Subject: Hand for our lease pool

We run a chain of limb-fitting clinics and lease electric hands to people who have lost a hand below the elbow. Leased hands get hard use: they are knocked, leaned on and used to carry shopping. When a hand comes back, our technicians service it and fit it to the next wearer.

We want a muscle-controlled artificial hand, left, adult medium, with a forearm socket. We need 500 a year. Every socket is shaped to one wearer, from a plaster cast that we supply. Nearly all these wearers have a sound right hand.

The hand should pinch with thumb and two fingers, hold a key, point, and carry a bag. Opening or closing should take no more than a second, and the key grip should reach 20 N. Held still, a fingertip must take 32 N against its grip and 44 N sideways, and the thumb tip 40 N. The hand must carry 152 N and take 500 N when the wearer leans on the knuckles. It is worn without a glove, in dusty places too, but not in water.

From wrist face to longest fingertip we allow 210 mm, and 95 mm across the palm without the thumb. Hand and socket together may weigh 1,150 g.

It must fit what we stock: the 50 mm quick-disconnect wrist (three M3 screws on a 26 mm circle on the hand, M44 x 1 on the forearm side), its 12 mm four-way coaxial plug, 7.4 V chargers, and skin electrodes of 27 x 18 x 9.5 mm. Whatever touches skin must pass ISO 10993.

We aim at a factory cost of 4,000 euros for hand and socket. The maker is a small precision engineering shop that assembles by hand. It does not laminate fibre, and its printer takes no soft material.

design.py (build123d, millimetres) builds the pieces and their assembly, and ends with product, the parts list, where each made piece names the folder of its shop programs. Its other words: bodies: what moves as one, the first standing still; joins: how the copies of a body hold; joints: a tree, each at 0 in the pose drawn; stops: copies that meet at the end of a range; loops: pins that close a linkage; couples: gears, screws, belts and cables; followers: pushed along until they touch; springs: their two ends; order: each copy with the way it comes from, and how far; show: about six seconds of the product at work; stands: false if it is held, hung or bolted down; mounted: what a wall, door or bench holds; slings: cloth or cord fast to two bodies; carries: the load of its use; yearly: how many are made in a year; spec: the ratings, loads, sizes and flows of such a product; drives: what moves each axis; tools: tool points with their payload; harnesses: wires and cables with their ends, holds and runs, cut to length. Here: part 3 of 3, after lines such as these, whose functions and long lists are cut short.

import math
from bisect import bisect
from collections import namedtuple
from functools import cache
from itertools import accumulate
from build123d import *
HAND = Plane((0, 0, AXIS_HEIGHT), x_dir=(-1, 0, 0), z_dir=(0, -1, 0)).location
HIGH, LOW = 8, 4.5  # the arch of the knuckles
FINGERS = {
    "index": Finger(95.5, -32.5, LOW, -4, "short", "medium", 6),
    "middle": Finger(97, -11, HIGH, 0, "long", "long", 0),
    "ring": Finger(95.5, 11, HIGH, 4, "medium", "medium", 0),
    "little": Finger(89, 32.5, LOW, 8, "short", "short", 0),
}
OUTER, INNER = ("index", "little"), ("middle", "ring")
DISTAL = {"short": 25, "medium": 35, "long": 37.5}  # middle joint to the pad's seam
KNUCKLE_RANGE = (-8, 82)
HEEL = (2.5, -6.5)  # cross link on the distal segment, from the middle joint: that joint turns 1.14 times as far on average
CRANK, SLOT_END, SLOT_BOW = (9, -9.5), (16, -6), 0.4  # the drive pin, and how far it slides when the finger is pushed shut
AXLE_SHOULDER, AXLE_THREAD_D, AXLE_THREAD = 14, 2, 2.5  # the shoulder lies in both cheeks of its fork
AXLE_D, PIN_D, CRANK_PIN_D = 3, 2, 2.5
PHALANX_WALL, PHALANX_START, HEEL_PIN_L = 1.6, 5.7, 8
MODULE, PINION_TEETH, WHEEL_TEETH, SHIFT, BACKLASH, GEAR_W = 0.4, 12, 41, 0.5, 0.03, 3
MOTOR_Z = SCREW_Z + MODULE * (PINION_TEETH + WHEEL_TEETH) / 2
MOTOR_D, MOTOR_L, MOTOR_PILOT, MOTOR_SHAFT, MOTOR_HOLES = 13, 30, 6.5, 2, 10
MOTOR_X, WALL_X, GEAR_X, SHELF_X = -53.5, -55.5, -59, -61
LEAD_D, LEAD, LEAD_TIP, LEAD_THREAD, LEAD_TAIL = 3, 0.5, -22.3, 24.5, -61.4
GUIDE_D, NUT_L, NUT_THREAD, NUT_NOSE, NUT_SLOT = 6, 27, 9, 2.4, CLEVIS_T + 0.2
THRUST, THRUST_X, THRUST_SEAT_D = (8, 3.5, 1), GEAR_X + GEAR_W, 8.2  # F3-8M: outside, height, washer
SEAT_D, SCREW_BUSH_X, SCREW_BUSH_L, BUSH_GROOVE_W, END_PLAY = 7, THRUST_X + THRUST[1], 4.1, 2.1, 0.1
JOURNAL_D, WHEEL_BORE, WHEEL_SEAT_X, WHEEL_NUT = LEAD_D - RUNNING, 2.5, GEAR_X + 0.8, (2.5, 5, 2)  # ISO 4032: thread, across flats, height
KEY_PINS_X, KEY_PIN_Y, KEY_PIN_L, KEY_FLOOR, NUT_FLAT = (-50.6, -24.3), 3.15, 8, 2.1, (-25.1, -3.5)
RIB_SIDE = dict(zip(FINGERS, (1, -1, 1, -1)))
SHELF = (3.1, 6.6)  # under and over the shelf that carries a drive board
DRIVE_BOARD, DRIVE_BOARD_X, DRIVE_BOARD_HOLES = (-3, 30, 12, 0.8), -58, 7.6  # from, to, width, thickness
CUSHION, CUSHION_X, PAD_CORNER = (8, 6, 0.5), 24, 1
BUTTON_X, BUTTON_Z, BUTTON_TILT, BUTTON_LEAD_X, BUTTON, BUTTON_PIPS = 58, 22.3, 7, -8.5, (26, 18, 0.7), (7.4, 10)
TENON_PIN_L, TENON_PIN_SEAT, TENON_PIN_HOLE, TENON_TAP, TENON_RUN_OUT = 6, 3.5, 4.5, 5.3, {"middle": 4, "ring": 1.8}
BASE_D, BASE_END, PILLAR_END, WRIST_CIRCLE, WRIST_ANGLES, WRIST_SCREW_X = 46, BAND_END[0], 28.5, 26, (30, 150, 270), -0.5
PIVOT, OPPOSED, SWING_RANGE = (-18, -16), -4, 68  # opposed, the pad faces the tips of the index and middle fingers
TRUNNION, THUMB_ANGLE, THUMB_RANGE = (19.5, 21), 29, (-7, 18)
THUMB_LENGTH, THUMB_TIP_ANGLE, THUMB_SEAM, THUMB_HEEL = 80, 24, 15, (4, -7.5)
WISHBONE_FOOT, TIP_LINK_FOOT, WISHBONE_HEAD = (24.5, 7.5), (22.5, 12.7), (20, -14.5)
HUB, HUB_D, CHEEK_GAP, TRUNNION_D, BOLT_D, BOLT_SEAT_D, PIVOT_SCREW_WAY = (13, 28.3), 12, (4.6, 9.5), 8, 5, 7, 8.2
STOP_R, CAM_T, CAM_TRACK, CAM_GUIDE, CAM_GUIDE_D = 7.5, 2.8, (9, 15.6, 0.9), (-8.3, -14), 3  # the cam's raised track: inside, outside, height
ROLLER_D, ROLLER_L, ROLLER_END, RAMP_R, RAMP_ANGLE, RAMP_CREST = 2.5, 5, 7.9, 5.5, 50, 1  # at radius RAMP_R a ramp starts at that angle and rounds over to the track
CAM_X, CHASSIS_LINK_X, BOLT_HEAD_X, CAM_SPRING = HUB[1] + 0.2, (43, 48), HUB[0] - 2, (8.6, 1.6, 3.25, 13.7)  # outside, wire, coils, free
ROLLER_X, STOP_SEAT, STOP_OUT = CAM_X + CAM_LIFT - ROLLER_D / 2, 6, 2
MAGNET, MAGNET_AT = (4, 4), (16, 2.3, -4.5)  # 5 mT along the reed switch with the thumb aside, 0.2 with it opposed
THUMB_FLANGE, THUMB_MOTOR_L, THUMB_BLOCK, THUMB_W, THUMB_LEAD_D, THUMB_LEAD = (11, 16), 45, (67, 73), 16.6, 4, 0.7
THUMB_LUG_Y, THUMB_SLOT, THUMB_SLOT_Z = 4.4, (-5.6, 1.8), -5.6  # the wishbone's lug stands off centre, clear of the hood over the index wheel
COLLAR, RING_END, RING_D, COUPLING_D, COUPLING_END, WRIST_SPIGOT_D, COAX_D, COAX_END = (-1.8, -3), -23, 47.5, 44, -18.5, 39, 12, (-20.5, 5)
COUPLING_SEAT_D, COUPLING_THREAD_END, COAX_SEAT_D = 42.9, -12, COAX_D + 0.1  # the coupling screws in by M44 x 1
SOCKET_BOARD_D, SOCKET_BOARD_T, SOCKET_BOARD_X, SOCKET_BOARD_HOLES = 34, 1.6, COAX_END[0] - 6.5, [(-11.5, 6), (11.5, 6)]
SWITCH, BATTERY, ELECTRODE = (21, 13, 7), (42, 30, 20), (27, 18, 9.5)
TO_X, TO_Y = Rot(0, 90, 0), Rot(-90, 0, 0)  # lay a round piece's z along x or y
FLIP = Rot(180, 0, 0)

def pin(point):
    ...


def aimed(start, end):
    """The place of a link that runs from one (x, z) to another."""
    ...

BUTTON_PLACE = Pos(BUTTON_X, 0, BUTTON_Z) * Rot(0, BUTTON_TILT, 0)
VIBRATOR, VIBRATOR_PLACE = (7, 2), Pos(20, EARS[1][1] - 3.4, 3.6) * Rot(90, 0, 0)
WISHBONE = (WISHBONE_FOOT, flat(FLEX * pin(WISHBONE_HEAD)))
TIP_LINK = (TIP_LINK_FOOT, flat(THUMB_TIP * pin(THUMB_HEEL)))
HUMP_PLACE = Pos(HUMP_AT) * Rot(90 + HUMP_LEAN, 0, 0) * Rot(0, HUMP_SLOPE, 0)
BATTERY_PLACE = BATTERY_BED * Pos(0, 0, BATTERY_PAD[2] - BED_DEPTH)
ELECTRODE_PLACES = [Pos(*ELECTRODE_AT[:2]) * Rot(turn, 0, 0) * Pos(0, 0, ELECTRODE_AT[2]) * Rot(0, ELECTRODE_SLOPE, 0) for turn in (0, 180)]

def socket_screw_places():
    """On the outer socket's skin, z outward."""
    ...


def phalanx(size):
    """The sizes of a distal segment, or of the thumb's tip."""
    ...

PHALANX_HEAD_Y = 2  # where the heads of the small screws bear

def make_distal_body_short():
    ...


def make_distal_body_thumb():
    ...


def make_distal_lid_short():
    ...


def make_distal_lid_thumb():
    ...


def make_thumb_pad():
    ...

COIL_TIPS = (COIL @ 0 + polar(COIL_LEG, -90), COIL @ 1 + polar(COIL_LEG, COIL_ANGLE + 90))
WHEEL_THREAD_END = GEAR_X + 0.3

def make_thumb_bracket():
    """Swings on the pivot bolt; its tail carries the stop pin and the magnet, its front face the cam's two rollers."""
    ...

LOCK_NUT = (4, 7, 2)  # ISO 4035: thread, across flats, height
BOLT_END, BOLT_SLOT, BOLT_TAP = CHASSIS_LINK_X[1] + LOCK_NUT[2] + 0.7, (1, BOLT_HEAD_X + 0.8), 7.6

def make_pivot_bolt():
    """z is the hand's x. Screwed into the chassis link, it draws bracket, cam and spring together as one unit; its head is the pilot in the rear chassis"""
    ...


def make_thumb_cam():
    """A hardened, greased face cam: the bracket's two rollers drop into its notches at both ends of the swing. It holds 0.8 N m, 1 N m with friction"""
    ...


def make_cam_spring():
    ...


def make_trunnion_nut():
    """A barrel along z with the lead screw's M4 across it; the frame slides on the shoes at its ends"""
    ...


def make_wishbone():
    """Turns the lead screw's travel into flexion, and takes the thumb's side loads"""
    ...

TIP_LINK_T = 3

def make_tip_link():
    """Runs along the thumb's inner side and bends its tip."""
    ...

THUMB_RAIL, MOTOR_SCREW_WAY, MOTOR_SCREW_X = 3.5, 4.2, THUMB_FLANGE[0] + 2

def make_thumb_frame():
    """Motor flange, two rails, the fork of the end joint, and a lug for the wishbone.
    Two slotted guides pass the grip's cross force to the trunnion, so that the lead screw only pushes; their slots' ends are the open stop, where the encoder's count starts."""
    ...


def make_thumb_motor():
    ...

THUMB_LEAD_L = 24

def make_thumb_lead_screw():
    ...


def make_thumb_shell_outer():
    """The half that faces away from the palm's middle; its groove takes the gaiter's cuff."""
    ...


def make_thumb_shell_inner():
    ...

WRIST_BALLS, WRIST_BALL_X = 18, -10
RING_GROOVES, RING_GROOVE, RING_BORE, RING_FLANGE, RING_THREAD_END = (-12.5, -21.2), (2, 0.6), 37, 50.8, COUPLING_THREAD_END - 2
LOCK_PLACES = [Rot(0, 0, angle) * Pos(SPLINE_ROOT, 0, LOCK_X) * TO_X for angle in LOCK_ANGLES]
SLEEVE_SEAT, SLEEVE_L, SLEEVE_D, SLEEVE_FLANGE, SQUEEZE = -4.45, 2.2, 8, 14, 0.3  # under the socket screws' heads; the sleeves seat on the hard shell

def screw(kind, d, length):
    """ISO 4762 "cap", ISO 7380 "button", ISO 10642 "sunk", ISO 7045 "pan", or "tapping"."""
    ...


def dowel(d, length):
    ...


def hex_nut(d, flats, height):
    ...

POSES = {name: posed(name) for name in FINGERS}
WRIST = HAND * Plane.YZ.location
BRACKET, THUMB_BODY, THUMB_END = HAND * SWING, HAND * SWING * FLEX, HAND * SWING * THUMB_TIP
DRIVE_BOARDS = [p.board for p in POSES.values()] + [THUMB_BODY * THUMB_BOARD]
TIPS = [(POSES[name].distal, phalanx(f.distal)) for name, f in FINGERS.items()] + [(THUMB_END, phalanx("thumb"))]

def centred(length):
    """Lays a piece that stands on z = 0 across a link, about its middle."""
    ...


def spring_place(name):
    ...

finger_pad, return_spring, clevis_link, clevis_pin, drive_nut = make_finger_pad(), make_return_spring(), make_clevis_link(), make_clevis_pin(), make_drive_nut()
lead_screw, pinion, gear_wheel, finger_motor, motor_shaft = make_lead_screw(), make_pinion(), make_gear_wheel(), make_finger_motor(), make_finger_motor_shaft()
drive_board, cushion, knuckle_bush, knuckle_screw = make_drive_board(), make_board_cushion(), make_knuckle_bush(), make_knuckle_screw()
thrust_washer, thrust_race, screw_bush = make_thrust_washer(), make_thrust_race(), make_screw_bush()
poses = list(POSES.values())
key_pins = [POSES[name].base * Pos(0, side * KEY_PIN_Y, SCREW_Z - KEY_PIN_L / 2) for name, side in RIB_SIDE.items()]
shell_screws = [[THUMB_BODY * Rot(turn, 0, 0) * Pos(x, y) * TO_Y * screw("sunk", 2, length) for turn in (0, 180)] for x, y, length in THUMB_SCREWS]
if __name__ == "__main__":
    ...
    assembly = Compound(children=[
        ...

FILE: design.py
        POSES["little"].distal * make_distal_body_short(),  # Distal body short-1
        POSES["little"].distal * make_distal_lid_short(),  # Distal lid short-1
        THUMB_END * make_distal_body_thumb(),  # Distal body thumb-1
        THUMB_END * make_distal_lid_thumb(),  # Distal lid thumb-1
        *[place * pin(spot) * Pos(0, -PHALANX_HEAD_Y) * centred(0) * screw("tapping", 1.7, 6) for place, tip in TIPS for spot in tip.screws],  # Distal screw
        *[place * tip.seam * finger_pad for place, tip in TIPS[:4]],  # Finger pad
        THUMB_END * phalanx("thumb").seam * make_thumb_pad(),  # Thumb pad-1
        *[spring_place(name) * return_spring for name in FINGERS],  # Return spring
        *[p.distal * centred(16) * dowel(AXLE_D, 16) for p in poses],  # Joint pin
        *[p.link * centred(8) * dowel(CRANK_PIN_D, 8) for p in poses],  # Anchor pin
        *[p.distal * pin(HEEL) * centred(HEEL_PIN_L) * dowel(PIN_D, HEEL_PIN_L) for p in poses],  # Heel pin
        *[p.proximal * pin(CRANK) * centred(14) * dowel(CRANK_PIN_D, 14) for p in poses],  # Drive pin
        *[p.clevis * centred(0) * clevis_link for p in poses],  # Clevis link
        *[p.nut * centred(0) * clevis_pin for p in poses],  # Clevis pin
        *[POSES[name].nut * TO_X * Rot(0, 0, 90 - 90 * side) * drive_nut for name, side in RIB_SIDE.items()],  # Drive nut
        *[p.screw * lead_screw for p in poses],  # Lead screw
        *[p.screw * Pos(0, 0, THRUST_X) * thrust_washer for p in poses],  # Thrust bearing washer
        *[p.screw * Pos(0, 0, THRUST_X) * thrust_race for p in poses],  # Thrust bearing race
        *[p.screw * Pos(0, 0, SCREW_BUSH_X) * screw_bush for p in poses],  # Screw bush
        *[place * Pos(KEY_PINS_X[0], 0) * dowel(PIN_D, KEY_PIN_L) for place in key_pins],  # Bush pin
        *[place * Pos(KEY_PINS_X[1], 0) * dowel(PIN_D, KEY_PIN_L) for place in key_pins],  # Nut stop
        *[p.screw * Pos(0, 0, GEAR_X - WHEEL_NUT[2]) * hex_nut(*WHEEL_NUT) for p in poses],  # Wheel nut
        *[p.screw * Pos(0, 0, GEAR_X) * gear_wheel for p in poses],  # Gear wheel
        *[p.motor * Pos(0, 0, GEAR_X) * Rot(0, 0, 180) * pinion for p in poses],  # Pinion
        *[p.motor * Pos(0, 0, MOTOR_X) * finger_motor for p in poses],  # Finger motor
        *[p.motor * Pos(0, 0, MOTOR_X) * motor_shaft for p in poses],  # Finger motor rotor
        *[p.motor * Pos(0, side * MOTOR_HOLES / 2, WALL_X) * FLIP * screw("cap", 1.6, 5) for p in poses for side in (-1, 1)],  # Motor screw
        *[place * drive_board for place in DRIVE_BOARDS],  # Drive board
        *[place * Pos(CUSHION_X, 0, -CUSHION[2]) * cushion for place in DRIVE_BOARDS],  # Board cushion
        *[place * Pos(0, side * DRIVE_BOARD_HOLES / 2, DRIVE_BOARD[3]) * screw("pan", 1.6, 4) for place in DRIVE_BOARDS for side in (-1, 1)],  # Drive board screw
        BRACKET * make_thumb_bracket(),  # Thumb bracket-1
        WRIST * Pos(PIVOT) * make_pivot_bolt(),  # Pivot bolt-1
        WRIST * Pos(*PIVOT, CHASSIS_LINK_X[1]) * hex_nut(*LOCK_NUT),  # Lock nut-1
        WRIST * Pos(*PIVOT, BASE_END) * FLIP * screw("sunk", 3, 10),  # Pivot screw-1
        WRIST * Pos(0, 0, CAM_X) * make_thumb_cam(),  # Thumb cam-1
        WRIST * Pos(*PIVOT, CAM_X + CAM_T) * make_cam_spring(),  # Cam spring-1
        WRIST * Pos(*CAM_GUIDE, CAM_X + CAM_TRACK[2]) * dowel(CAM_GUIDE_D, 20),  # Cam guide-1
        *[BRACKET * Pos(ROLLER_X, 0, z) * dowel(ROLLER_D, ROLLER_L) for z in (-ROLLER_END, ROLLER_END - ROLLER_L)],  # Cam roller
        BRACKET * Pos(HUB[0] - STOP_OUT, 0, -STOP_R) * TO_X * dowel(CRANK_PIN_D, STOP_SEAT + STOP_OUT),  # Stop pin-1
        BRACKET * Pos(MAGNET_AT) * TO_Y * dowel(*MAGNET),  # Magnet-1
        THUMB_BODY * centred(0) * make_trunnion_nut(),  # Trunnion nut-1
        BRACKET * aimed(*WISHBONE) * make_wishbone(),  # Wishbone-1
        BRACKET * pin(WISHBONE_FOOT) * centred(16) * dowel(CRANK_PIN_D, 16),  # Wishbone foot pin-1
        THUMB_BODY * pin(WISHBONE_HEAD) * Pos(0, sum(THUMB_SLOT) / 2) * centred(12) * dowel(CRANK_PIN_D, 12),  # Wishbone head pin-1
        BRACKET * aimed(*TIP_LINK) * centred(TIP_LINK_T) * make_tip_link(),  # Tip link-1
        BRACKET * pin(TIP_LINK_FOOT) * centred(10) * dowel(CRANK_PIN_D, 10),  # Tip link foot pin-1
        THUMB_END * pin(THUMB_HEEL) * centred(HEEL_PIN_L) * dowel(PIN_D, HEEL_PIN_L),  # Tip link head pin-1
        THUMB_BODY * make_thumb_frame(),  # Thumb frame-1
        THUMB_BODY * Pos(THUMB_FLANGE[1], 0) * TO_X * make_thumb_motor(),  # Thumb motor-1
        THUMB_BODY * Pos(THUMB_FLANGE[1], 0) * TO_X * make_thumb_lead_screw(),  # Thumb lead screw-1
        *[THUMB_BODY * Pos(MOTOR_SCREW_X, side * MOTOR_HOLES / 2) * TO_X * FLIP * screw("cap", 2, 6) for side in (-1, 1)],  # Thumb motor screw
        THUMB_BODY * make_thumb_shell_outer(),  # Thumb shell outer-1
        THUMB_BODY * make_thumb_shell_inner(),  # Thumb shell inner-1
        *shell_screws[0],  # Thumb shell screw
        *shell_screws[1],  # Short thumb shell screw
    ])


# ---------------------------------------------------------------- product
def where(place, *point):
    return [round(v, 9) for v in (place * Pos(*point or (0, 0, 0))).position]


def way(place, *direction):
    return [round(v, 12) for v in (place * Pos(*direction)).position - place.position]

def copies(piece, *numbers):
    return [f"{piece}-{n}" for n in numbers]


def made(material, finish, *names, **more):
    return {name: {"folder": name.lower().replace(" ", "_"), "material": material, "finish": finish, **more} for name in names}


def bought(name, material, finish, grams, **more):
    return {"bought": name, "material": material, "finish": finish, "grams": grams, **more}


PITCH = {1.6: 0.35, 2: 0.4, 2.5: 0.45, 3: 0.5, 4: 0.7, COUPLING_D: 1}


def thread(d, start, end, male=False):
    return {"male": male, "d": d, "pitch": PITCH[d], "from": list(start), "to": list(end)}


def joint(name, on, moves, place, axis=(0, 1, 0), kind="hinge", **more):
    return {"name": name, "type": kind, "on": on, "moves": moves, "at": where(place), "axis": way(place, *axis), **more}


def loop(a, b, place):
    return {"between": [a, b], "at": where(place), "axis": way(place, 0, 1, 0)}


def put(names, place=None, *moves, **more):
    """A step of assembly; the moves lead from the piece's seat outward, in the frame of place."""
    return {"put": [names] if isinstance(names, str) else names, **({"path": [way(place, *move) for move in moves]} if moves else {}), **more}


def finger_entries(n, name):
    """Bodies, joints and steps of one finger with its drive."""
    f, p = FINGERS[name], POSES[name]
    earlier = list(FINGERS.values())[:n]
    first, link = (f"{piece} {f.proximal}-{sum(e.proximal == f.proximal for e in earlier)}" for piece in ("Proximal", "Cross link"))
    tip, lid = (f"Distal {half} {f.distal}-{sum(e.distal == f.distal for e in earlier)}" for half in ("body", "lid"))
    mount = f"Knuckle-{n - 1}" if name in INNER else "Chassis-1"
    pair, tenon_pair = (2 * n - 1, 2 * n), (2 * n - 3, 2 * n - 2)
    small_screws = copies("Distal screw", 3 * n - 2, 3 * n - 1, 3 * n)
    finger, nut, lead, rotor = f"{name} finger", f"{name} nut", f"{name} lead screw", f"{name} rotor"
    seat_bushes = [put(f"Knuckle bush-{k}", p.base, (0, y, 0)) for k, y in zip(pair, (-8, 8))]
    drive_pin = put(f"Drive pin-{n}", p.base, (0, -20, 0))
    hang = [put(f"@{finger}", p.base, (50, 0, 0)), put(f"Knuckle screw-{n}", p.base, (0, -20, 0)), put(f"Anchor pin-{n}", p.base, (0, -16, 0))]
    return {
        "bodies": {
            f"{name} proximal": [first, f"Knuckle screw-{n}", f"Joint pin-{n}", f"Return spring-{n}"],
            f"{name} distal": [tip, lid, f"Finger pad-{n}", f"Heel pin-{n}", *small_screws],
            f"{name} cross link": [link], f"{name} clevis": [f"Clevis link-{n}", f"Drive pin-{n}"], nut: [f"Drive nut-{n}", f"Clevis pin-{n}"],
            lead: [f"Lead screw-{n}", f"Gear wheel-{n}", f"Wheel nut-{n}", f"Thrust bearing washer-{n}"], rotor: [f"Finger motor rotor-{n}", f"Pinion-{n}"],
        },
        "joins": [[f"Knuckle bush-{k}", mount, "press"] for k in pair] + [[f"{piece}-{n}", "Chassis-1", "press"] for piece in ("Screw bush", "Bush pin", "Nut stop")]
        + [[f"Anchor pin-{n}", mount, "press"], [f"Joint pin-{n}", first, "press"], [f"Heel pin-{n}", tip, "press"], [f"Heel pin-{n}", lid, "press"], [f"Knuckle screw-{n}", first, "glue"],
           [f"Finger pad-{n}", tip, "snap"], [f"Finger pad-{n}", lid, "snap"],
           [f"Drive pin-{n}", f"Clevis link-{n}", "press"], [f"Clevis pin-{n}", f"Drive nut-{n}", "press"], [f"Gear wheel-{n}", f"Lead screw-{n}", "press"],
           [f"Wheel nut-{n}", f"Lead screw-{n}", "glue"], [f"Pinion-{n}", f"Finger motor rotor-{n}", "glue"]],
        "joints": [
            joint(name, "hand", f"{name} proximal", p.base, range=[limit - f.bent for limit in KNUCKLE_RANGE]),
            joint(f"{name} middle joint", f"{name} proximal", f"{name} distal", p.distal), joint(f"{name} cross link", "hand", f"{name} cross link", p.link),
            joint(nut, "hand", nut, p.nut * Pos(-NUT_L + 5, 0), (1, 0, 0), "slide"), joint(f"{name} clevis", nut, f"{name} clevis", p.clevis),
            joint(lead, "hand", lead, p.screw * Pos(0, 0, SCREW_BUSH_X + SCREW_BUSH_L / 2), (0, 0, 1)), joint(rotor, "hand", rotor, p.motor * Pos(0, 0, MOTOR_X), (0, 0, 1)),
        ],
        "loops": [loop(f"{name} cross link", f"{name} distal", p.distal * pin(HEEL)), loop(f"{name} clevis", f"{name} proximal", p.proximal * pin(CRANK))],
        "couples": [{"follows": lead, "drive": nut, "ratio": -360 / LEAD, "between": [f"Lead screw-{n}", f"Drive nut-{n}"]},
                    {"follows": rotor, "drive": lead, "ratio": -WHEEL_TEETH / PINION_TEETH, "between": [f"Pinion-{n}", f"Gear wheel-{n}"]}],
        "springs": [{"copy": f"Return spring-{n}", "from": [f"{name} proximal", where(spring_place(name), *COIL_TIPS[0])], "to": [f"{name} distal", where(spring_place(name), *COIL_TIPS[1])]}],
        # 12.6 mN m at 2 A, 41:12 at 93%, M3 x 0.5 in greased bronze at 34%: 170 N on a mean crank of 11.9; 11,000 rpm give 27 mm/s without load.
        # Rated is for the second that a grip takes; then the screw locks itself and the current is cut.
        "drives": [{"joint": name, "by": [f"Finger motor-{n}", f"Finger motor rotor-{n}"], "rated": 1.4, "peak": 2, "speed": 129}],
        "drive steps": [
            {"group": f"{name} motor", "steps": [put([f"Finger motor-{n}", f"Finger motor rotor-{n}"]), put(f"Pinion-{n}", p.base, (-8, 0, 0))]},
            put(f"@{name} motor", p.board, (5.6, 0, 0), (0, 0, 30)), put(copies("Motor screw", *pair), p.base, (-6, 0, 0), (0, 0, -20)),
            {"group": lead, "steps": [put(f"Lead screw-{n}"), put(f"Screw bush-{n}", p.base, (-16, 0, 0)), put([f"Thrust bearing washer-{n}", f"Thrust bearing race-{n}"], p.base, (-12, 0, 0)),
                                      put(f"Gear wheel-{n}", p.base, (-8, 0, 0)), put(f"Wheel nut-{n}", p.base, (-6, 0, 0))]},
            put(f"@{lead}", p.base, (-38, 0, 0), (0, 0, -20)), put(f"Bush pin-{n}", p.base, (0, 0, -14)),
            put(f"Board cushion-{n}", p.board, (0, 0, 20)), put(f"Drive board-{n}", p.board, (0, 0, 20)), put(copies("Drive board screw", *pair), p.board, (0, 0, 20)),
        ],
        "finger steps": [
            {"group": f"{name} tip", "steps": [put(tip), put(f"Return spring-{n}", p.base, (0, -12, 0)), put(f"Heel pin-{n}", p.base, (0, -14, 0)), put(link, p.base, (0, -12, 0)), put(lid, p.base, (0, -12, 0)),
                                               put(small_screws, p.base, (0, -14, 0)), put(f"Finger pad-{n}", p.distal * phalanx(f.distal).seam, (14, 0, 0))]},
            {"group": nut, "steps": [put(f"Drive nut-{n}"), put(f"Clevis link-{n}", p.base, (10, 0, 0)), put(f"Clevis pin-{n}", p.base, (0, 10, 0))]},
            {"group": finger, "steps": [put(first), put(f"@{name} tip", p.proximal, (3, 0, -1), (0, 0, -26)), put(f"Joint pin-{n}", p.base, (0, -20, 0)),
                                        *([put(f"@{nut}", p.base, (0, 0, -14)), drive_pin] if name in OUTER else [])]},
            *(seat_bushes + hang if name in OUTER else [
                {"group": f"{name} digit", "steps": [put(mount), *seat_bushes, *hang]},
                put(copies("Tenon pin", *tenon_pair), p.base, (0, 0, -25)), put(f"@{name} digit", p.base, (0, 0, TENON_PIN_SEAT - TENON_PIN_L - 0.1), (50, 0, 0)),
                put(copies("Tenon screw", *tenon_pair), p.base, (0, 0, -25)), put(f"@{nut}", p.base, (17.6, 0, 0), (0, 0, -20)), drive_pin]),
            put(f"Nut stop-{n}", p.base, (0, 0, -14)),
        ],
    }


ENTRIES = {name: finger_entries(n, name) for n, name in enumerate(FINGERS, 1)}


def of_fingers(key, names=FINGERS):
    return [entry for name in names for entry in ENTRIES[name][key]]


def grip(index, middle, ring, little, thumb):
    return {"index": index, "middle": middle, "ring": ring, "little": little, "thumb": thumb}


FINGER_MOTOR = "coreless DC motor 13 x 30 with encoder, 6 V, 9000 rpm, 6.3 mNm/A, 2 A peak"
THUMB_MOTOR = "coreless DC gear motor 13 x 45 with encoder, 6 V, planetary 16:1, thrust bearing and lead screw M4 x 0.7, 290 N"
THRUST_BEARING = "thrust ball bearing F3-8M, 3 x 8 x 3.5, 590 N static"
WRIST_UNIT = "quick-disconnect prosthetic wrist 50 mm, ball lock, with rotation ratchet brake 1.5 N m"
COAX = "coaxial wrist plug and socket, 4-way slip ring, 7.4 V 6 A"
BLACK, RUBBER = "#18181a plastic", "#222224 rubber"
SOCKET_SCREW_COPIES, LOCK_SCREW_COPIES = copies("Socket screw", 1, 2, 3) + copies("Black socket screw", 1, 2), copies("Coupling lock screw", 1, 2)

WRIST_PINS, BUS_PINS = ("VBAT", "GND", "OPEN", "CLOSE"), ("VBAT", "VBAT", "GND", "GND", "SCL", "SDA")
MOTOR_PINS = ("M1", "M1", "M2", "M2", "GND", "+3V3", "ENC_A", "ENC_B")
WRIST_PITCH, PLUG_LEADS_Y, BUS_SOCKETS = 2.5, 4, [((k - 1.5) * 9.9, 15.5) for k in range(4)] + [(-11.2, 3.2)]
# Supply: battery, 7.4 V 6 A, with its protection -> its plug -> power switch, which stops everything -> socket board J1, J4 -> coaxial plug -> main board J1.
# Rails: VBAT 7.4 V to five drive boards, each 0.6 A running, 1.4 A at its rated grip and 2 A at its bridge's limit, which the controller limits to 6 A in all; +3V3, 20 mA, from a regulator on each board.
# Resettable fuses: one for each drive on the main board (holds 2 A, trips at 4 A: only a fault opens it); one for each electrode on the socket board (0.05 A, 0.15 A).
# Each motor: H-bridge U2 of its drive board, through J2, which also takes its encoder; each drive board: a bus lead from J2 to J6.
# Electrodes: OPEN and CLOSE from J2 and J3 of the socket board through the coaxial plug. Button: J7. Vibration motor: J8. Thumb magnet: reed switch SW1.
COLOURS = {"VBAT": "red", "PACK": "red", "VIB_FEED": "red", "GND": "black", "+3V3": "orange", "SCL": "yellow", "SDA": "white", "M1": "red", "M2": "blue", "ENC_A": "yellow", "ENC_B": "green", "OPEN": "white", "CLOSE": "yellow"}
BUS_LENGTHS, THUMB_BUS_LENGTHS, MOTOR_LEAD_LENGTHS = (31, 27, 24, 24), (44, 45), (16, 16, 16, 16, 29)
GRIP_AMPS = 1.4  # shared by two wires each way


def end(copy, by, place, at, out, row, **more):
    return {"on": copy, "by": by, "at": where(place, *at), "out": way(place, *out), "row": way(place, *row), **more}


def harness(name, after, a, b, route, nets, wire, amps, feed="VBAT", **more):
    """Wires side by side from end a to end b; the supply and motor nets carry the current. feed names VBAT behind a fuse."""
    wires = [[feed if net == "VBAT" else net, f"a.{k}", f"b.{k}", f"{wire} {COLOURS.get(net, 'grey')}", amps if net in ("VBAT", "PACK", "GND", "M1", "M2") else 0.04] for k, net in enumerate(nets, 1)]
    return {"name": name, "after": after, "ends": {"a": a, "b": b}, "runs": [["a", *route, "b"]], "wires": wires, **more}


def main(ref, **more):
    return {"board": "Main board-1", "ref": ref, **more}


def socket_board(ref, **more):
    return {"board": "Socket board-1", "ref": ref, **more}


def points(place, *spots):
    return [where(place, *spot) for spot in spots]


MOTOR_ENDS = [(f"Finger motor-{n}", p.board * Pos(MOTOR_X + MOTOR_L - DRIVE_BOARD_X, 0, MOTOR_Z - SHELF[1])) for n, p in enumerate(POSES.values(), 1)] + [("Thumb motor-1", THUMB_BODY * Pos(THUMB_FLANGE[1] + THUMB_MOTOR_L, 0))]
SWITCH_FOOT = HAND * HUMP_PLACE * Pos(SWITCH[0] / 2, 0, 1 - SWITCH[2])
BATTERY_PLUG = HAND * Pos(0, 0, -8) * BATTERY_PLACE * Pos(-BATTERY[0] / 2, 0, 5)  # on the end that goes in first: the pack is plugged 40 outside the wrist
HARNESSES = [
    *(harness(f"Motor lead {n}", f"Drive board-{n}", end(motor, "lead", place, (0, 0, 1), (1, 0, 0), (0, 1, 0), pitch=0.8), {"board": f"Drive board-{n}", "ref": "J2"},
              [length, where(place, 4, 0, 4.8)], MOTOR_PINS, "AWG30 PTFE", GRIP_AMPS / 2) for n, ((motor, place), length) in enumerate(zip(MOTOR_ENDS, MOTOR_LEAD_LENGTHS), 1)),
    harness("Wrist leads", "Main board-1", end("Coaxial socket-1", "lead", HAND, (COAX_END[1], 0, 0), (1, 0, 0), (0, 1, 0), pitch=WRIST_PITCH), main("J1", out=way(HAND, -1, 0, 0)), [6.6], WRIST_PINS, "AWG22 PTFE", 3),
    *(harness(f"Bus lead {name}", f"Drive board-{n}", main(f"J{n + 1}", after="@rear", keyed="by its length, straight behind its drive"), {"board": f"Drive board-{n}", "ref": "J1"}, [length], BUS_PINS, "AWG28 PTFE", GRIP_AMPS / 2, f"FEED{n}>VBAT")
      for n, (name, length) in enumerate(zip(FINGERS, BUS_LENGTHS), 1)),
    # The thumb's lead is plugged and tied while the hand is open; its free end waits in the window, and meets its board outside the palm.
    harness("Bus lead thumb", "@rear", main("J6", keyed="by its length"), {"board": "Drive board-5", "ref": "J1", "after": "Drive board-5"},
            [THUMB_BUS_LENGTHS[0], *points(HAND, (25, -8, -3), (21, -5.8, -14), (16, -9, -18)), "bracket", THUMB_BUS_LENGTHS[1], *points(THUMB_BODY, (-5, -10.3, -3), (-1, -10.3, 5), (4, -6, 10), (9, -1, 10))], BUS_PINS, "AWG28 silicone", GRIP_AMPS / 2, "FEED5>VBAT",
            holds={"bracket": {"tie": "Thumb bracket-1", "at": where(BRACKET, 15, -HUB_D / 2 - 1.8, 6.5), "along": way(BRACKET, 0, -0.1, 1), "after": "@bracket"}}),
    harness("Vibration lead", "Vibration motor-1", end("Vibration motor-1", "lead", HAND * VIBRATOR_PLACE, (VIBRATOR[0] / 2, 0, 1.2), (1, 0, 0), (0, 1, 0), pitch=0.7), main("J8", keyed="by its length"), [17], ("VIB_FEED", "VIB"), "AWG32 PTFE", 0.04),
    harness("Button lead", "@rear", end("Program button-1", "lead", HAND * BUTTON_PLACE, (BUTTON_LEAD_X, 0, 0), (-0.6, 0, -0.8), (0, 1, 0), pitch=0.7), main("J7", keyed="by its length"),
            [60, *points(HAND, (36, -1, 20), (29, 0, 11), (26, 6, 4), (23, 9, 7), (21, 3, 9))], ("BUTTON", "GND"), "AWG32 PTFE", 0.04),
    harness("Plug leads", "Socket board-1", end("Coaxial plug-1", "lead", HAND, (COAX_END[0], PLUG_LEADS_Y, 0), (-1, 0, 0), (0, 0, 1), pitch=WRIST_PITCH), socket_board("J4", out=way(HAND, 1, 0, 0)), [6.6], WRIST_PINS, "AWG22 PTFE", 3),
    harness("Battery lead", "Power switch-1", end("Power switch-1", "lead", SWITCH_FOOT, (0, 2.5, 0), (1, 0, -0.6), (0, 1, 0), pitch=2),
            end("Battery-1", "Nano-Fit 2", BATTERY_PLUG, (0, 0, 0), (-1, 0, 0), (0, 0, 1), fitted_in_place=True),
            [72, *points(HAND, (-100, -27, -7), (-78, -23, -6)), "wall", 100, *points(HAND, (-39, -15, -10), (-42, -7, -15), (-56, 2, -22), (-72, 15, -26), (-84, 24, -24), (-87, 31, -15))],
            ("PACK", "GND"), "AWG22 silicone", 3, holds={"wall": {"by": "tape", "on": "Outer socket-1", "at": where(HAND, -48, -20.3, -8), "along": way(HAND, 1, 0.1, 0)}}),
    harness("Power lead", "Power switch-1", end("Power switch-1", "lead", SWITCH_FOOT, (0, -2.5, 0), (1, 0, -0.6), (0, 1, 0), pitch=2), socket_board("J1", fitted_in_place=True),
            [75, *points(HAND, (-100, -25.5, -12), (-76, -19, -15)), "wall", 90, *points(HAND, (-38, -19, -3), (-46, -17, 12), (-62, -13, 12), (-62, -8, 1))], ("VBAT", "GND"), "AWG22 silicone", 3,
            holds={"wall": {"by": "tape", "on": "Outer socket-1", "at": where(HAND, -50, -17.8, -14), "along": way(HAND, 1, 0, 0.1)}}),
    *(harness(f"Electrode lead {n}", "@inner socket", end(f"Electrode-{n}", "lead", HAND * place, (ELECTRODE[0] / 2, 0, 8.3), (1, 0, 0), (0, 1, 0), pitch=0.9), socket_board(f"J{n + 1}", keyed="on its electrode's side"),
              [125, *points(HAND, (-80, 6, 28 * side), (-64, 16, 22 * side), (-52, -10, 20 * side))], ("VBAT", "GND", signal), "AWG28 PTFE", 0.04, f"FEED{n}")
      for n, place, side, signal in zip((1, 2), ELECTRODE_PLACES, (1, -1), WRIST_PINS[2:])),
]
FINGERTIP, THUMBTIP = (place * tip.seam * Pos(8, 0, -6) for place, tip in (TIPS[1], TIPS[4]))

product = {
    "name": "Myoelectric hand with below-elbow socket",
    "yearly": 500,
    "pieces": {
        **made("aluminium 7075-T6", "aluminium", "Chassis", "Knuckle", "Rear chassis", "Thumb bracket"),
        **made("phosphor bronze", "bronze", "Screw bush"),
        **made("phosphor bronze", "nickel", "Drive nut", threads=[thread(LEAD_D, (0, 0, -NUT_L), (0, 0, NUT_THREAD - NUT_L))]),
        **made("aluminium 7075-T6", "black anodised", "Thumb frame"),
        **made("aluminium 6061-T6", "aluminium", "Lamination ring", threads=[thread(COUPLING_D, (0, 0, COLLAR[0]), (0, 0, RING_THREAD_END))]),
        **made("stainless steel 316", "#141416 paint", "Proximal short", "Proximal medium", "Proximal long"),
        **made("stainless spring steel 301", "stainless steel", "Cross link short", "Cross link medium", "Cross link long", "Tip link"),
        **made("stainless steel 303", "stainless steel", "Pinion", "Clevis pin"),
        **made("stainless steel 304", "stainless steel", "Lead screw", threads=[thread(LEAD_D, (0, 0, LEAD_TIP), (0, 0, LEAD_TIP - LEAD_THREAD), True), thread(WHEEL_BORE, (0, 0, LEAD_TAIL), (0, 0, WHEEL_THREAD_END), True)]),
        **made("stainless steel 303", "stainless steel", "Pivot bolt", threads=[thread(4, (0, 0, BOLT_END), (0, 0, CHASSIS_LINK_X[0] - 1), True)]),
        **made("aluminium 7075-T6", "aluminium", "Chassis link", threads=[thread(4, (CHASSIS_LINK_X[0], *PIVOT), (CHASSIS_LINK_X[1], *PIVOT))]),
        **made("stainless steel 420", "stainless steel", "Thumb cam"),
        **made("spring steel", "steel", "Cam spring"),
        **made("spring steel", "zinc steel", "Return spring", flexible=True),
        **made("brass C360", "brass", "Clevis link", "Gear wheel"),
        **made("brass CC754S", "brass", "Wishbone"),
        **made("acetal (POM)", "white plastic", "Trunnion nut", threads=[thread(THUMB_LEAD_D, (-4, 0, 0), (4, 0, 0))]),
        **made("PA6-GF30", BLACK, *(f"Distal {half} {size}" for half in ("body", "lid") for size in (*DISTAL, "thumb")), "Thumb shell outer", "Thumb shell inner"),
        **made("ABS", BLACK, "Back cover", "Gear cover"),
        **made("silicone", RUBBER, "Finger pad", "Thumb pad", "Board cushion"),
        **made("foam", RUBBER, "Electrode pad"),
        **made("rubber CR", RUBBER, "Palm pad", "Wrist band", "Gaiter"),
        **made("FR4", "green", "Main board", "Drive board", "Socket board"),
        **made("PETG", "#4d1216 paint", "Outer socket"),
        **made("silicone", "#26282a rubber", "Inner socket"),
        "Finger motor": bought(FINGER_MOTOR, "steel", "steel", 19, threads=[thread(1.6, (0, y, 0), (0, y, 4)) for y in (-MOTOR_HOLES / 2, MOTOR_HOLES / 2)]),
        "Finger motor rotor": bought(FINGER_MOTOR, "steel", "steel", 0.4),
        "Thumb motor": bought(THUMB_MOTOR, "steel", "steel", 27, threads=[thread(2, (0, y, 0), (0, y, 4)) for y in (-MOTOR_HOLES / 2, MOTOR_HOLES / 2)]),
        "Thumb lead screw": bought(THUMB_MOTOR, "stainless steel", "stainless steel", 3.3, threads=[thread(THUMB_LEAD_D, (0, 0, -THUMB_LEAD_L), (0, 0, -5), True)]),
        "Thrust bearing washer": bought(THRUST_BEARING, "steel", "steel", 0.5),
        "Thrust bearing race": bought(THRUST_BEARING, "steel", "steel", 0.3),
        "Wrist stud": bought(WRIST_UNIT, "aluminium", "aluminium", 45),
        "Wrist coupling": bought(WRIST_UNIT, "aluminium", "blackened steel", 22, threads=[thread(COUPLING_D, (0, 0, COUPLING_THREAD_END), (0, 0, COLLAR[0]), True)]),
        "Coaxial socket": bought(COAX, "plastic", "black plastic", 5),
        "Coaxial plug": bought(COAX, "plastic", "black plastic", 8, threads=[thread(2, (y, x, SOCKET_BOARD_X), (y, x, SOCKET_BOARD_X + 5.5)) for x, y in SOCKET_BOARD_HOLES]),
        "Battery pad": bought("hook-and-loop tape, self-adhesive, a mated pair 40 x 18", "fabric", "black fabric", 0.6),
        "Knuckle bush": bought("wrapped composite bush 3 x 4.5 x 3", "mild steel strip with sintered bronze and PTFE lining", "tin-plated steel", 0.2),
        "Battery": bought("lithium-ion battery pack 2S, 7.4 V 1300 mAh, 6 A, with protection circuit and thermistor", "plastic", "#2b4f8f plastic", 52),
        "Power switch": bought("on/off switch with charging socket, flush, with leads, 7.4 V 6 A", "plastic", "black plastic", 5),
        "Electrode": bought("myoelectric skin electrode with amplifier and suspension lugs, 27 x 18 x 9.5, 4.8 to 8.4 V", "plastic", "grey plastic", 4.5),
        "Program button": bought("membrane switch, oval 26 x 18, one dome, self-adhesive, with lead", "PET", "#232326 plastic", 0.5),
        "Vibration motor": bought("coin vibration motor 7 x 2, 3 V 40 mA, self-adhesive", "steel", "steel", 0.6),
        "Knuckle screw": bought("shoulder screw 3 x 14, M2, low head, stainless", "stainless steel", "stainless steel", 1, threads=[thread(AXLE_THREAD_D, (0, 0, -AXLE_SHOULDER), (0, 0, -AXLE_SHOULDER - AXLE_THREAD), True)]),
        "Sleeve nut": bought("flat-head sleeve nut M3 for soft sockets, sleeve 8, flange 14, stainless", "stainless steel", "stainless steel", 1.6, threads=[thread(3, (0, 0, SLEEVE_L), (0, 0, -0.8))]),
        "Cam roller": bought("bearing roller 2.5 x 5, stainless 440C, 58 HRC", "stainless steel", "stainless steel", 0.2),
        "Chassis screw": {"bought": "ISO10642 M3x12", "finish": "zinc steel"},  # class 10.9
        "Black socket screw": {"bought": "ISO7380 M3x5", "finish": "blackened steel"},
        **{name: {"bought": standard, "finish": "stainless steel"} for name, standard in {
            "Coupling lock screw": "ISO4026 M3x5", "Magnet": "MAGNET 4x4", "Lock nut": "ISO4035 M4", "Wheel nut": "ISO4032 M2.5", "Tongue screw": "ISO4762 M3x12", "Pivot screw": "ISO10642 M3x10",
            "Socket screw": "ISO7380 M3x5", "Wrist screw": "ISO4762 M3x8", "Link screw": "ISO4762 M3x10", "Tenon screw": "ISO4762 M2.5x8", "Motor screw": "ISO4762 M1.6x5",
            "Main board screw": "ISO7045 M2x6", "Socket board screw": "ISO7045 M2x6", "Drive board screw": "ISO7045 M1.6x4", "Cover screw": "TAPPING 2x10", "Distal screw": "TAPPING 1.7x6",
            "Gear cover screw": "ISO10642 M2x8", "Thumb motor screw": "ISO4762 M2x6", "Thumb shell screw": "ISO10642 M2x6", "Short thumb shell screw": "ISO10642 M2x4"}.items()},
        **{name: bought(f"hardened dowel pin {d} m6 x {length}, stainless C1, ISO 8734", "stainless steel", "stainless steel", round(0.006 * d * d * length, 1)) for name, (d, length) in {
            "Joint pin": (3, 16), "Anchor pin": (2.5, 8), "Heel pin": (2, 8), "Drive pin": (2.5, 14), "Cam guide": (3, 20), "Tenon pin": (2, 6), "Stop pin": (2.5, 8), "Bush pin": (2, 8), "Nut stop": (2, 8),
            "Wishbone foot pin": (2.5, 16), "Wishbone head pin": (2.5, 12), "Tip link foot pin": (2.5, 10), "Tip link head pin": (2, 8)}.items()},
    },
    "bodies": {
        "socket": ["Outer socket-1", "Inner socket-1", "Lamination ring-1", "Wrist coupling-1", "Coaxial plug-1", "Battery-1", "Power switch-1", *LOCK_SCREW_COPIES],
        "hand": [
            "Chassis-1", "Rear chassis-1", "Wrist stud-1", "Coaxial socket-1", "Chassis link-1", "Main board-1", "Vibration motor-1", "Back cover-1", "Program button-1", "Gear cover-1", "Palm pad-1", "Wrist band-1",
            "Pivot bolt-1", "Pivot screw-1", "Lock nut-1", "Cam guide-1", "Cam spring-1", *copies("Wrist screw", 1, 2, 3), *copies("Knuckle bush", *range(1, 9)), *copies("Motor screw", *range(1, 9)), *copies("Drive board screw", *range(1, 9)),
            *(f"{piece}-{n}" for piece in ("Chassis screw", "Tongue screw", "Link screw", "Main board screw", "Cover screw", "Gear cover screw", "Knuckle") for n in (1, 2)),
            *(f"{piece}-{n}" for piece in ("Finger motor", "Drive board", "Board cushion", "Anchor pin", "Thrust bearing race", "Screw bush", "Bush pin", "Nut stop", "Tenon screw", "Tenon pin") for n in (1, 2, 3, 4))],
        **{name: members for entry in ENTRIES.values() for name, members in entry["bodies"].items()},
        "thumb bracket": ["Thumb bracket-1", "Cam roller-1", "Cam roller-2", "Stop pin-1", "Magnet-1", "Wishbone foot pin-1", "Tip link foot pin-1"],
        "thumb cam": ["Thumb cam-1"], "trunnion": ["Trunnion nut-1"], "wishbone": ["Wishbone-1"], "tip link": ["Tip link-1"], "thumb lead screw": ["Thumb lead screw-1"],
        "thumb": ["Thumb frame-1", "Gaiter-1", "Thumb motor-1", "Thumb shell outer-1", "Thumb shell inner-1", "Drive board-5", "Board cushion-5", "Knuckle screw-5", "Wishbone head pin-1",
                  *copies("Thumb motor screw", 1, 2), *copies("Thumb shell screw", 1, 2), *copies("Short thumb shell screw", 1, 2), *copies("Drive board screw", 9, 10)],
        "thumb tip": ["Distal body thumb-1", "Distal lid thumb-1", "Thumb pad-1", "Distal screw-13", "Tip link head pin-1"],
    },
    # On a screw or nut, glue is medium thread locker.
    "joins": [
        *of_fingers("joins"), *([f"Board cushion-{n}", f"Drive board-{n}", "glue"] for n in range(1, 6)),
        ["Lamination ring-1", "Outer socket-1", "glue"], ["Battery-1", "Battery pad-1", "glue"], ["Battery pad-1", "Outer socket-1", "glue"],
        ["Power switch-1", "Outer socket-1", "glue"], ["Electrode pad-1", "Outer socket-1", "glue"], ["Electrode pad-2", "Outer socket-1", "glue"],
        ["Electrode-1", "Inner socket-1", "press"], ["Electrode-2", "Inner socket-1", "press"],
        ["Coaxial socket-1", "Rear chassis-1", "glue"], ["Vibration motor-1", "Rear chassis-1", "glue"], ["Program button-1", "Back cover-1", "glue"],
        ["Palm pad-1", "Gear cover-1", "glue"], ["Gaiter-1", "Palm pad-1", "glue"], ["Gaiter-1", "Wrist band-1", "glue"], *(["Gaiter-1", f"Thumb shell {side}-1", "snap"] for side in ("outer", "inner")),
        *([f"Tenon {piece}-{n}", "Chassis-1", kind] for piece, kind in (("pin", "press"), ("screw", "glue")) for n in (1, 2, 3, 4)), *([copy, "Lamination ring-1", "glue"] for copy in LOCK_SCREW_COPIES),
        ["Cam guide-1", "Chassis link-1", "press"], *([piece, "Thumb bracket-1", "glue"] for piece in ("Magnet-1", "Cam roller-1", "Cam roller-2")),
        *([piece, "Thumb bracket-1", "press"] for piece in ("Stop pin-1", "Wishbone foot pin-1", "Tip link foot pin-1")),
        ["Wishbone head pin-1", "Thumb frame-1", "press"], *(["Tip link head pin-1", f"Distal {half} thumb-1", "press"] for half in ("body", "lid")),
        *(["Thumb pad-1", f"Distal {half} thumb-1", "snap"] for half in ("body", "lid")), ["Knuckle screw-5", "Thumb frame-1", "glue"],
    ],
    "joints": [
        joint("wrist", "socket", "hand", HAND * Pos(WRIST_BALL_X, 0), (1, 0, 0), holds_by=["Wrist coupling-1", "Wrist stud-1"]),
        *of_fingers("joints"),
        joint("thumb swing", "hand", "thumb bracket", BRACKET * Pos(TRUNNION[0], 0), (-1, 0, 0), range=[0, SWING_RANGE], holds_by=["Thumb cam-1", "Cam roller-1"]),
        joint("thumb cam", "hand", "thumb cam", HAND * Pos(CAM_X, *PIVOT), (1, 0, 0), "slide", range=[0, 0.9]),
        joint("thumb", "thumb bracket", "trunnion", THUMB_BODY, range=list(THUMB_RANGE)),
        joint("thumb travel", "trunnion", "thumb", THUMB_BODY, (1, 0, 0), "slide"),
        joint("thumb lead screw", "thumb", "thumb lead screw", THUMB_BODY * Pos(THUMB_FLANGE[1], 0), (1, 0, 0)),
        joint("thumb end joint", "thumb", "thumb tip", THUMB_END),
        joint("wishbone", "thumb bracket", "wishbone", BRACKET * pin(WISHBONE_FOOT)),
        joint("tip link", "thumb bracket", "tip link", BRACKET * pin(TIP_LINK_FOOT)),
    ],
    "loops": [*of_fingers("loops"), loop("wishbone", "thumb", THUMB_BODY * pin(WISHBONE_HEAD)), loop("tip link", "thumb tip", THUMB_END * pin(THUMB_HEEL))],
    "couples": [*of_fingers("couples"), {"follows": "thumb lead screw", "drive": "thumb travel", "ratio": 360 / THUMB_LEAD, "between": ["Thumb lead screw-1", "Trunnion nut-1"]}],
    "stops": [{"joint": "thumb swing", "at": limit, "between": ["Stop pin-1", "Rear chassis-1"]} for limit in (0, SWING_RANGE)]
    + [{"joint": "thumb", "at": THUMB_RANGE[0], "between": ["Thumb frame-1", "Trunnion nut-1"]}],
    "followers": [{"joint": "thumb cam", "between": ["Thumb cam-1", "Cam roller-1"], "toward": -1}],
    "springs": [*of_fingers("springs"), {"copy": "Cam spring-1", "from": ["hand", where(HAND, CHASSIS_LINK_X[0], *PIVOT)], "to": ["thumb cam", where(HAND, CAM_X + CAM_T, *PIVOT)]}],
    "slings": [["Gaiter-1", "hand", "thumb"]],
    # The thumb's 290 N act 14 from the trunnion, at 8 mm/s.
    "drives": [*of_fingers("drives"), {"joint": "thumb", "by": ["Thumb motor-1", "Thumb lead screw-1"], "rated": 2.7, "peak": 4, "speed": 32}],
    "harnesses": HARNESSES,
    "tools": [{"on": "Finger pad-2", "at": where(FINGERTIP), "payload_kg": 3.2}, {"on": "Thumb pad-1", "at": where(THUMBTIP), "payload_kg": 4}],
    "carries": [{"on": ["Proximal short-1", "Proximal long-1", "Proximal medium-1", "Proximal short-2"], "newtons": 152}],
    "order": [
        put("Chassis-1"), *of_fingers("drive steps"), *of_fingers("finger steps", ("little", "ring", "middle", "index")),
        {"group": "rear", "steps": [put("Rear chassis-1"), put("Coaxial socket-1", HAND, (-10, 0, 0)), put("Main board-1", HAND, (30, 0, 0)), put(copies("Main board screw", 1, 2), HAND, (30, 0, 0)), put("Vibration motor-1", HAND, (20, -1, 0))]},
        put("@rear", HAND, (-30, 0, 0)), put(copies("Chassis screw", 1, 2), HAND, (0, 0, 25)), put(copies("Tongue screw", 1, 2), HAND, (0, 0, -35)),
        {"group": "link", "steps": [put("Chassis link-1"), put("Cam guide-1", HAND, (-10, 0, 0))]},
        {"group": "bracket", "steps": [put("Thumb bracket-1"), put(copies("Cam roller", 1, 2), BRACKET, (6, 0, 0)), put("Stop pin-1", BRACKET, (-10, 0, 0)), put("Magnet-1", BRACKET, (0, 8, 0)),
                                       put("Pivot bolt-1", HAND, (-45, 0, 0)), *(put(piece, HAND, (25, 0, 0)) for piece in ("Thumb cam-1", "Cam spring-1", "@link", "Lock nut-1"))]},
        put("@bracket", HAND, (STOP_OUT + 0.1, 0, 0), (0, 0, -40)), put("Pivot screw-1", HAND, (-20, 0, 0)), put(copies("Link screw", 1, 2), HAND, (0, 0, -25)),
        {"group": "cover", "steps": [put("Back cover-1"), put("Program button-1", HAND * BUTTON_PLACE, (0, 0, 10))]},
        put("@cover", HAND, (0, 0, 30)), put(copies("Cover screw", 1, 2), HAND, (0, 0, -40)),
        put("Gear cover-1", HAND, (0, 0, -35)), put(copies("Gear cover screw", 1, 2), HAND, (0, 0, -20)), put("Palm pad-1", HAND, (0, 0, -40)),
        {"group": "thumb tip", "steps": [put("Distal body thumb-1"), put("Tip link head pin-1", BRACKET, (0, -12, 0)), put("Tip link-1", BRACKET, (0, -12, 0)), put("Distal lid thumb-1", BRACKET, (0, -12, 0)),
                                         put("Distal screw-13", BRACKET, (0, -16, 0)), put("Thumb pad-1", THUMB_END, (14, 0, 0))]},
        {"group": "thumb", "steps": [
            put("Thumb frame-1"), put(["Thumb motor-1", "Thumb lead screw-1"], THUMB_BODY, (0, 0, 20)), put(copies("Thumb motor screw", 1, 2), THUMB_BODY, (-30, 0, 0)),
            put("@thumb tip", THUMB_BODY, (3, 0, 0), (0, 0, -20)), put("Knuckle screw-5", BRACKET, (0, -20, 0)), put("Wishbone-1", THUMB_BODY, (0, 0, -25)), put("Wishbone head pin-1", BRACKET, (0, -20, 0))]},
        put("Trunnion nut-1", BRACKET, (0, 18, 0)), put("@thumb", THUMB_BODY, (25, 0, 0)), put(["Tip link foot pin-1", "Wishbone foot pin-1"], BRACKET, (0, 20, 0)),
        put("Board cushion-5", THUMB_BODY, (0, 0, 10)), put("Drive board-5", THUMB_BODY, (0, 0, 10)), put(copies("Drive board screw", 9, 10), THUMB_BODY, (0, 0, 10)),
        put("Thumb shell outer-1", BRACKET, (0, 15, 0)), put("Thumb shell inner-1", BRACKET, (0, -15, 0)),
        *(put([f"Thumb shell screw-{n}", f"Short thumb shell screw-{n}"], BRACKET, (0, y, 0)) for n, y in ((1, 12), (2, -12))),
        put("Wrist band-1", HAND, (-35, 0, 0)), put("Gaiter-1", THUMB_BODY, (140, 0, 0)),
        put("Wrist stud-1", HAND, (-30, 0, 0)), put(copies("Wrist screw", 1, 2, 3), HAND, (-30, 0, 0)),
        {"group": "inner socket", "steps": [put("Inner socket-1"), *(put(f"Electrode-{n}", HAND * place, (0, 0, 20)) for n, place in enumerate(ELECTRODE_PLACES, 1))]},
        {"group": "plug", "steps": [put("Coaxial plug-1"), put("Socket board-1", HAND, (-10, 0, 0)), put(copies("Socket board screw", 1, 2), HAND, (-10, 0, 0))]},
        {"group": "socket", "steps": [
            put("Outer socket-1"), put("Lamination ring-1", HAND, (30, 0, 0)),
            put("Power switch-1", HAND * HUMP_PLACE, (0, 0, 15)), *(put(f"Electrode pad-{n}", HAND, way(place, 0, 0, -30), (-85, 0, 0), (0, 100, 0)) for n, place in enumerate(ELECTRODE_PLACES, 1)),
            put("@inner socket", HAND, (-25, 0, 0), (-175, 40, 0)),
            *(step for n, place in enumerate(socket_screw_places())
              for step in (put(f"Sleeve nut-{n + 1}", HAND, way(place, 0, 0, -30), (-35, 0, 0), (0, 100, 0)), put(SOCKET_SCREW_COPIES[n], HAND * place, (0, 0, 10)))),
            put("Battery pad-1", HAND, (0, -25, 0), (80, 0, 0)), put("Battery-1", HAND, (0, -8.5, 0), way(BATTERY_PLACE, 55, 0, 0), (25, 0, 0)), put("@plug", HAND, (45, 0, 0)), put("Wrist coupling-1", HAND, (30, 0, 0)),
            *(put(copy, WRIST * place, (0, 0, 12)) for copy, place in zip(LOCK_SCREW_COPIES, LOCK_PLACES))]},
        put("@socket", HAND, (-40, 0, 0)),
    ],
    "show": [
        {"move": grip(33.5, 40, 70, 74, 2), "seconds": 0.8},  # tripod grip
        {"move": grip(0, 0, 0, 0, -5), "seconds": 0.7},
        {"move": {"thumb swing": SWING_RANGE, "wrist": 60}, "seconds": 1},
        {"move": grip(0, 76, 76, 78, 0), "seconds": 0.7},  # pointing
        {"move": grip(31, 76, 76, 78, 16.3), "seconds": 0.7},  # key grip; 3 mm of the thumb's stroke are left to squeeze
        {"move": {**grip(56, 62, 62, 62, -5), "wrist": 130}, "seconds": 1},  # hook grip
        {"move": grip(0, 0, 0, 0, 0), "seconds": 0.7},
        {"move": {"thumb swing": 0, "wrist": 0}, "seconds": 1.2},
    ],
    "stands": False, "mounted": ["Inner socket-1"],  # worn on the forearm
    "spec": {
        "grams": 1030, "volts": 7.4,
        "loads": [{"on": copy, "newtons": newtons, "way": way(HAND, *toward), "at": where(place)} for copy, newtons, toward, place in (
            ("Finger pad-2", 32, (0, 0, 1), FINGERTIP), ("Finger pad-2", 44, (0, 1, 0), FINGERTIP), ("Thumb pad-1", 40, (0, 0, -1), THUMBTIP),
            ("Chassis-1", 500, (-1, 0, 0), HAND * Pos(88, 0, HIGH)), ("Chassis-1", 152, (0, 0, 1), HAND * Pos(88, 0, 0)))],
    },
}
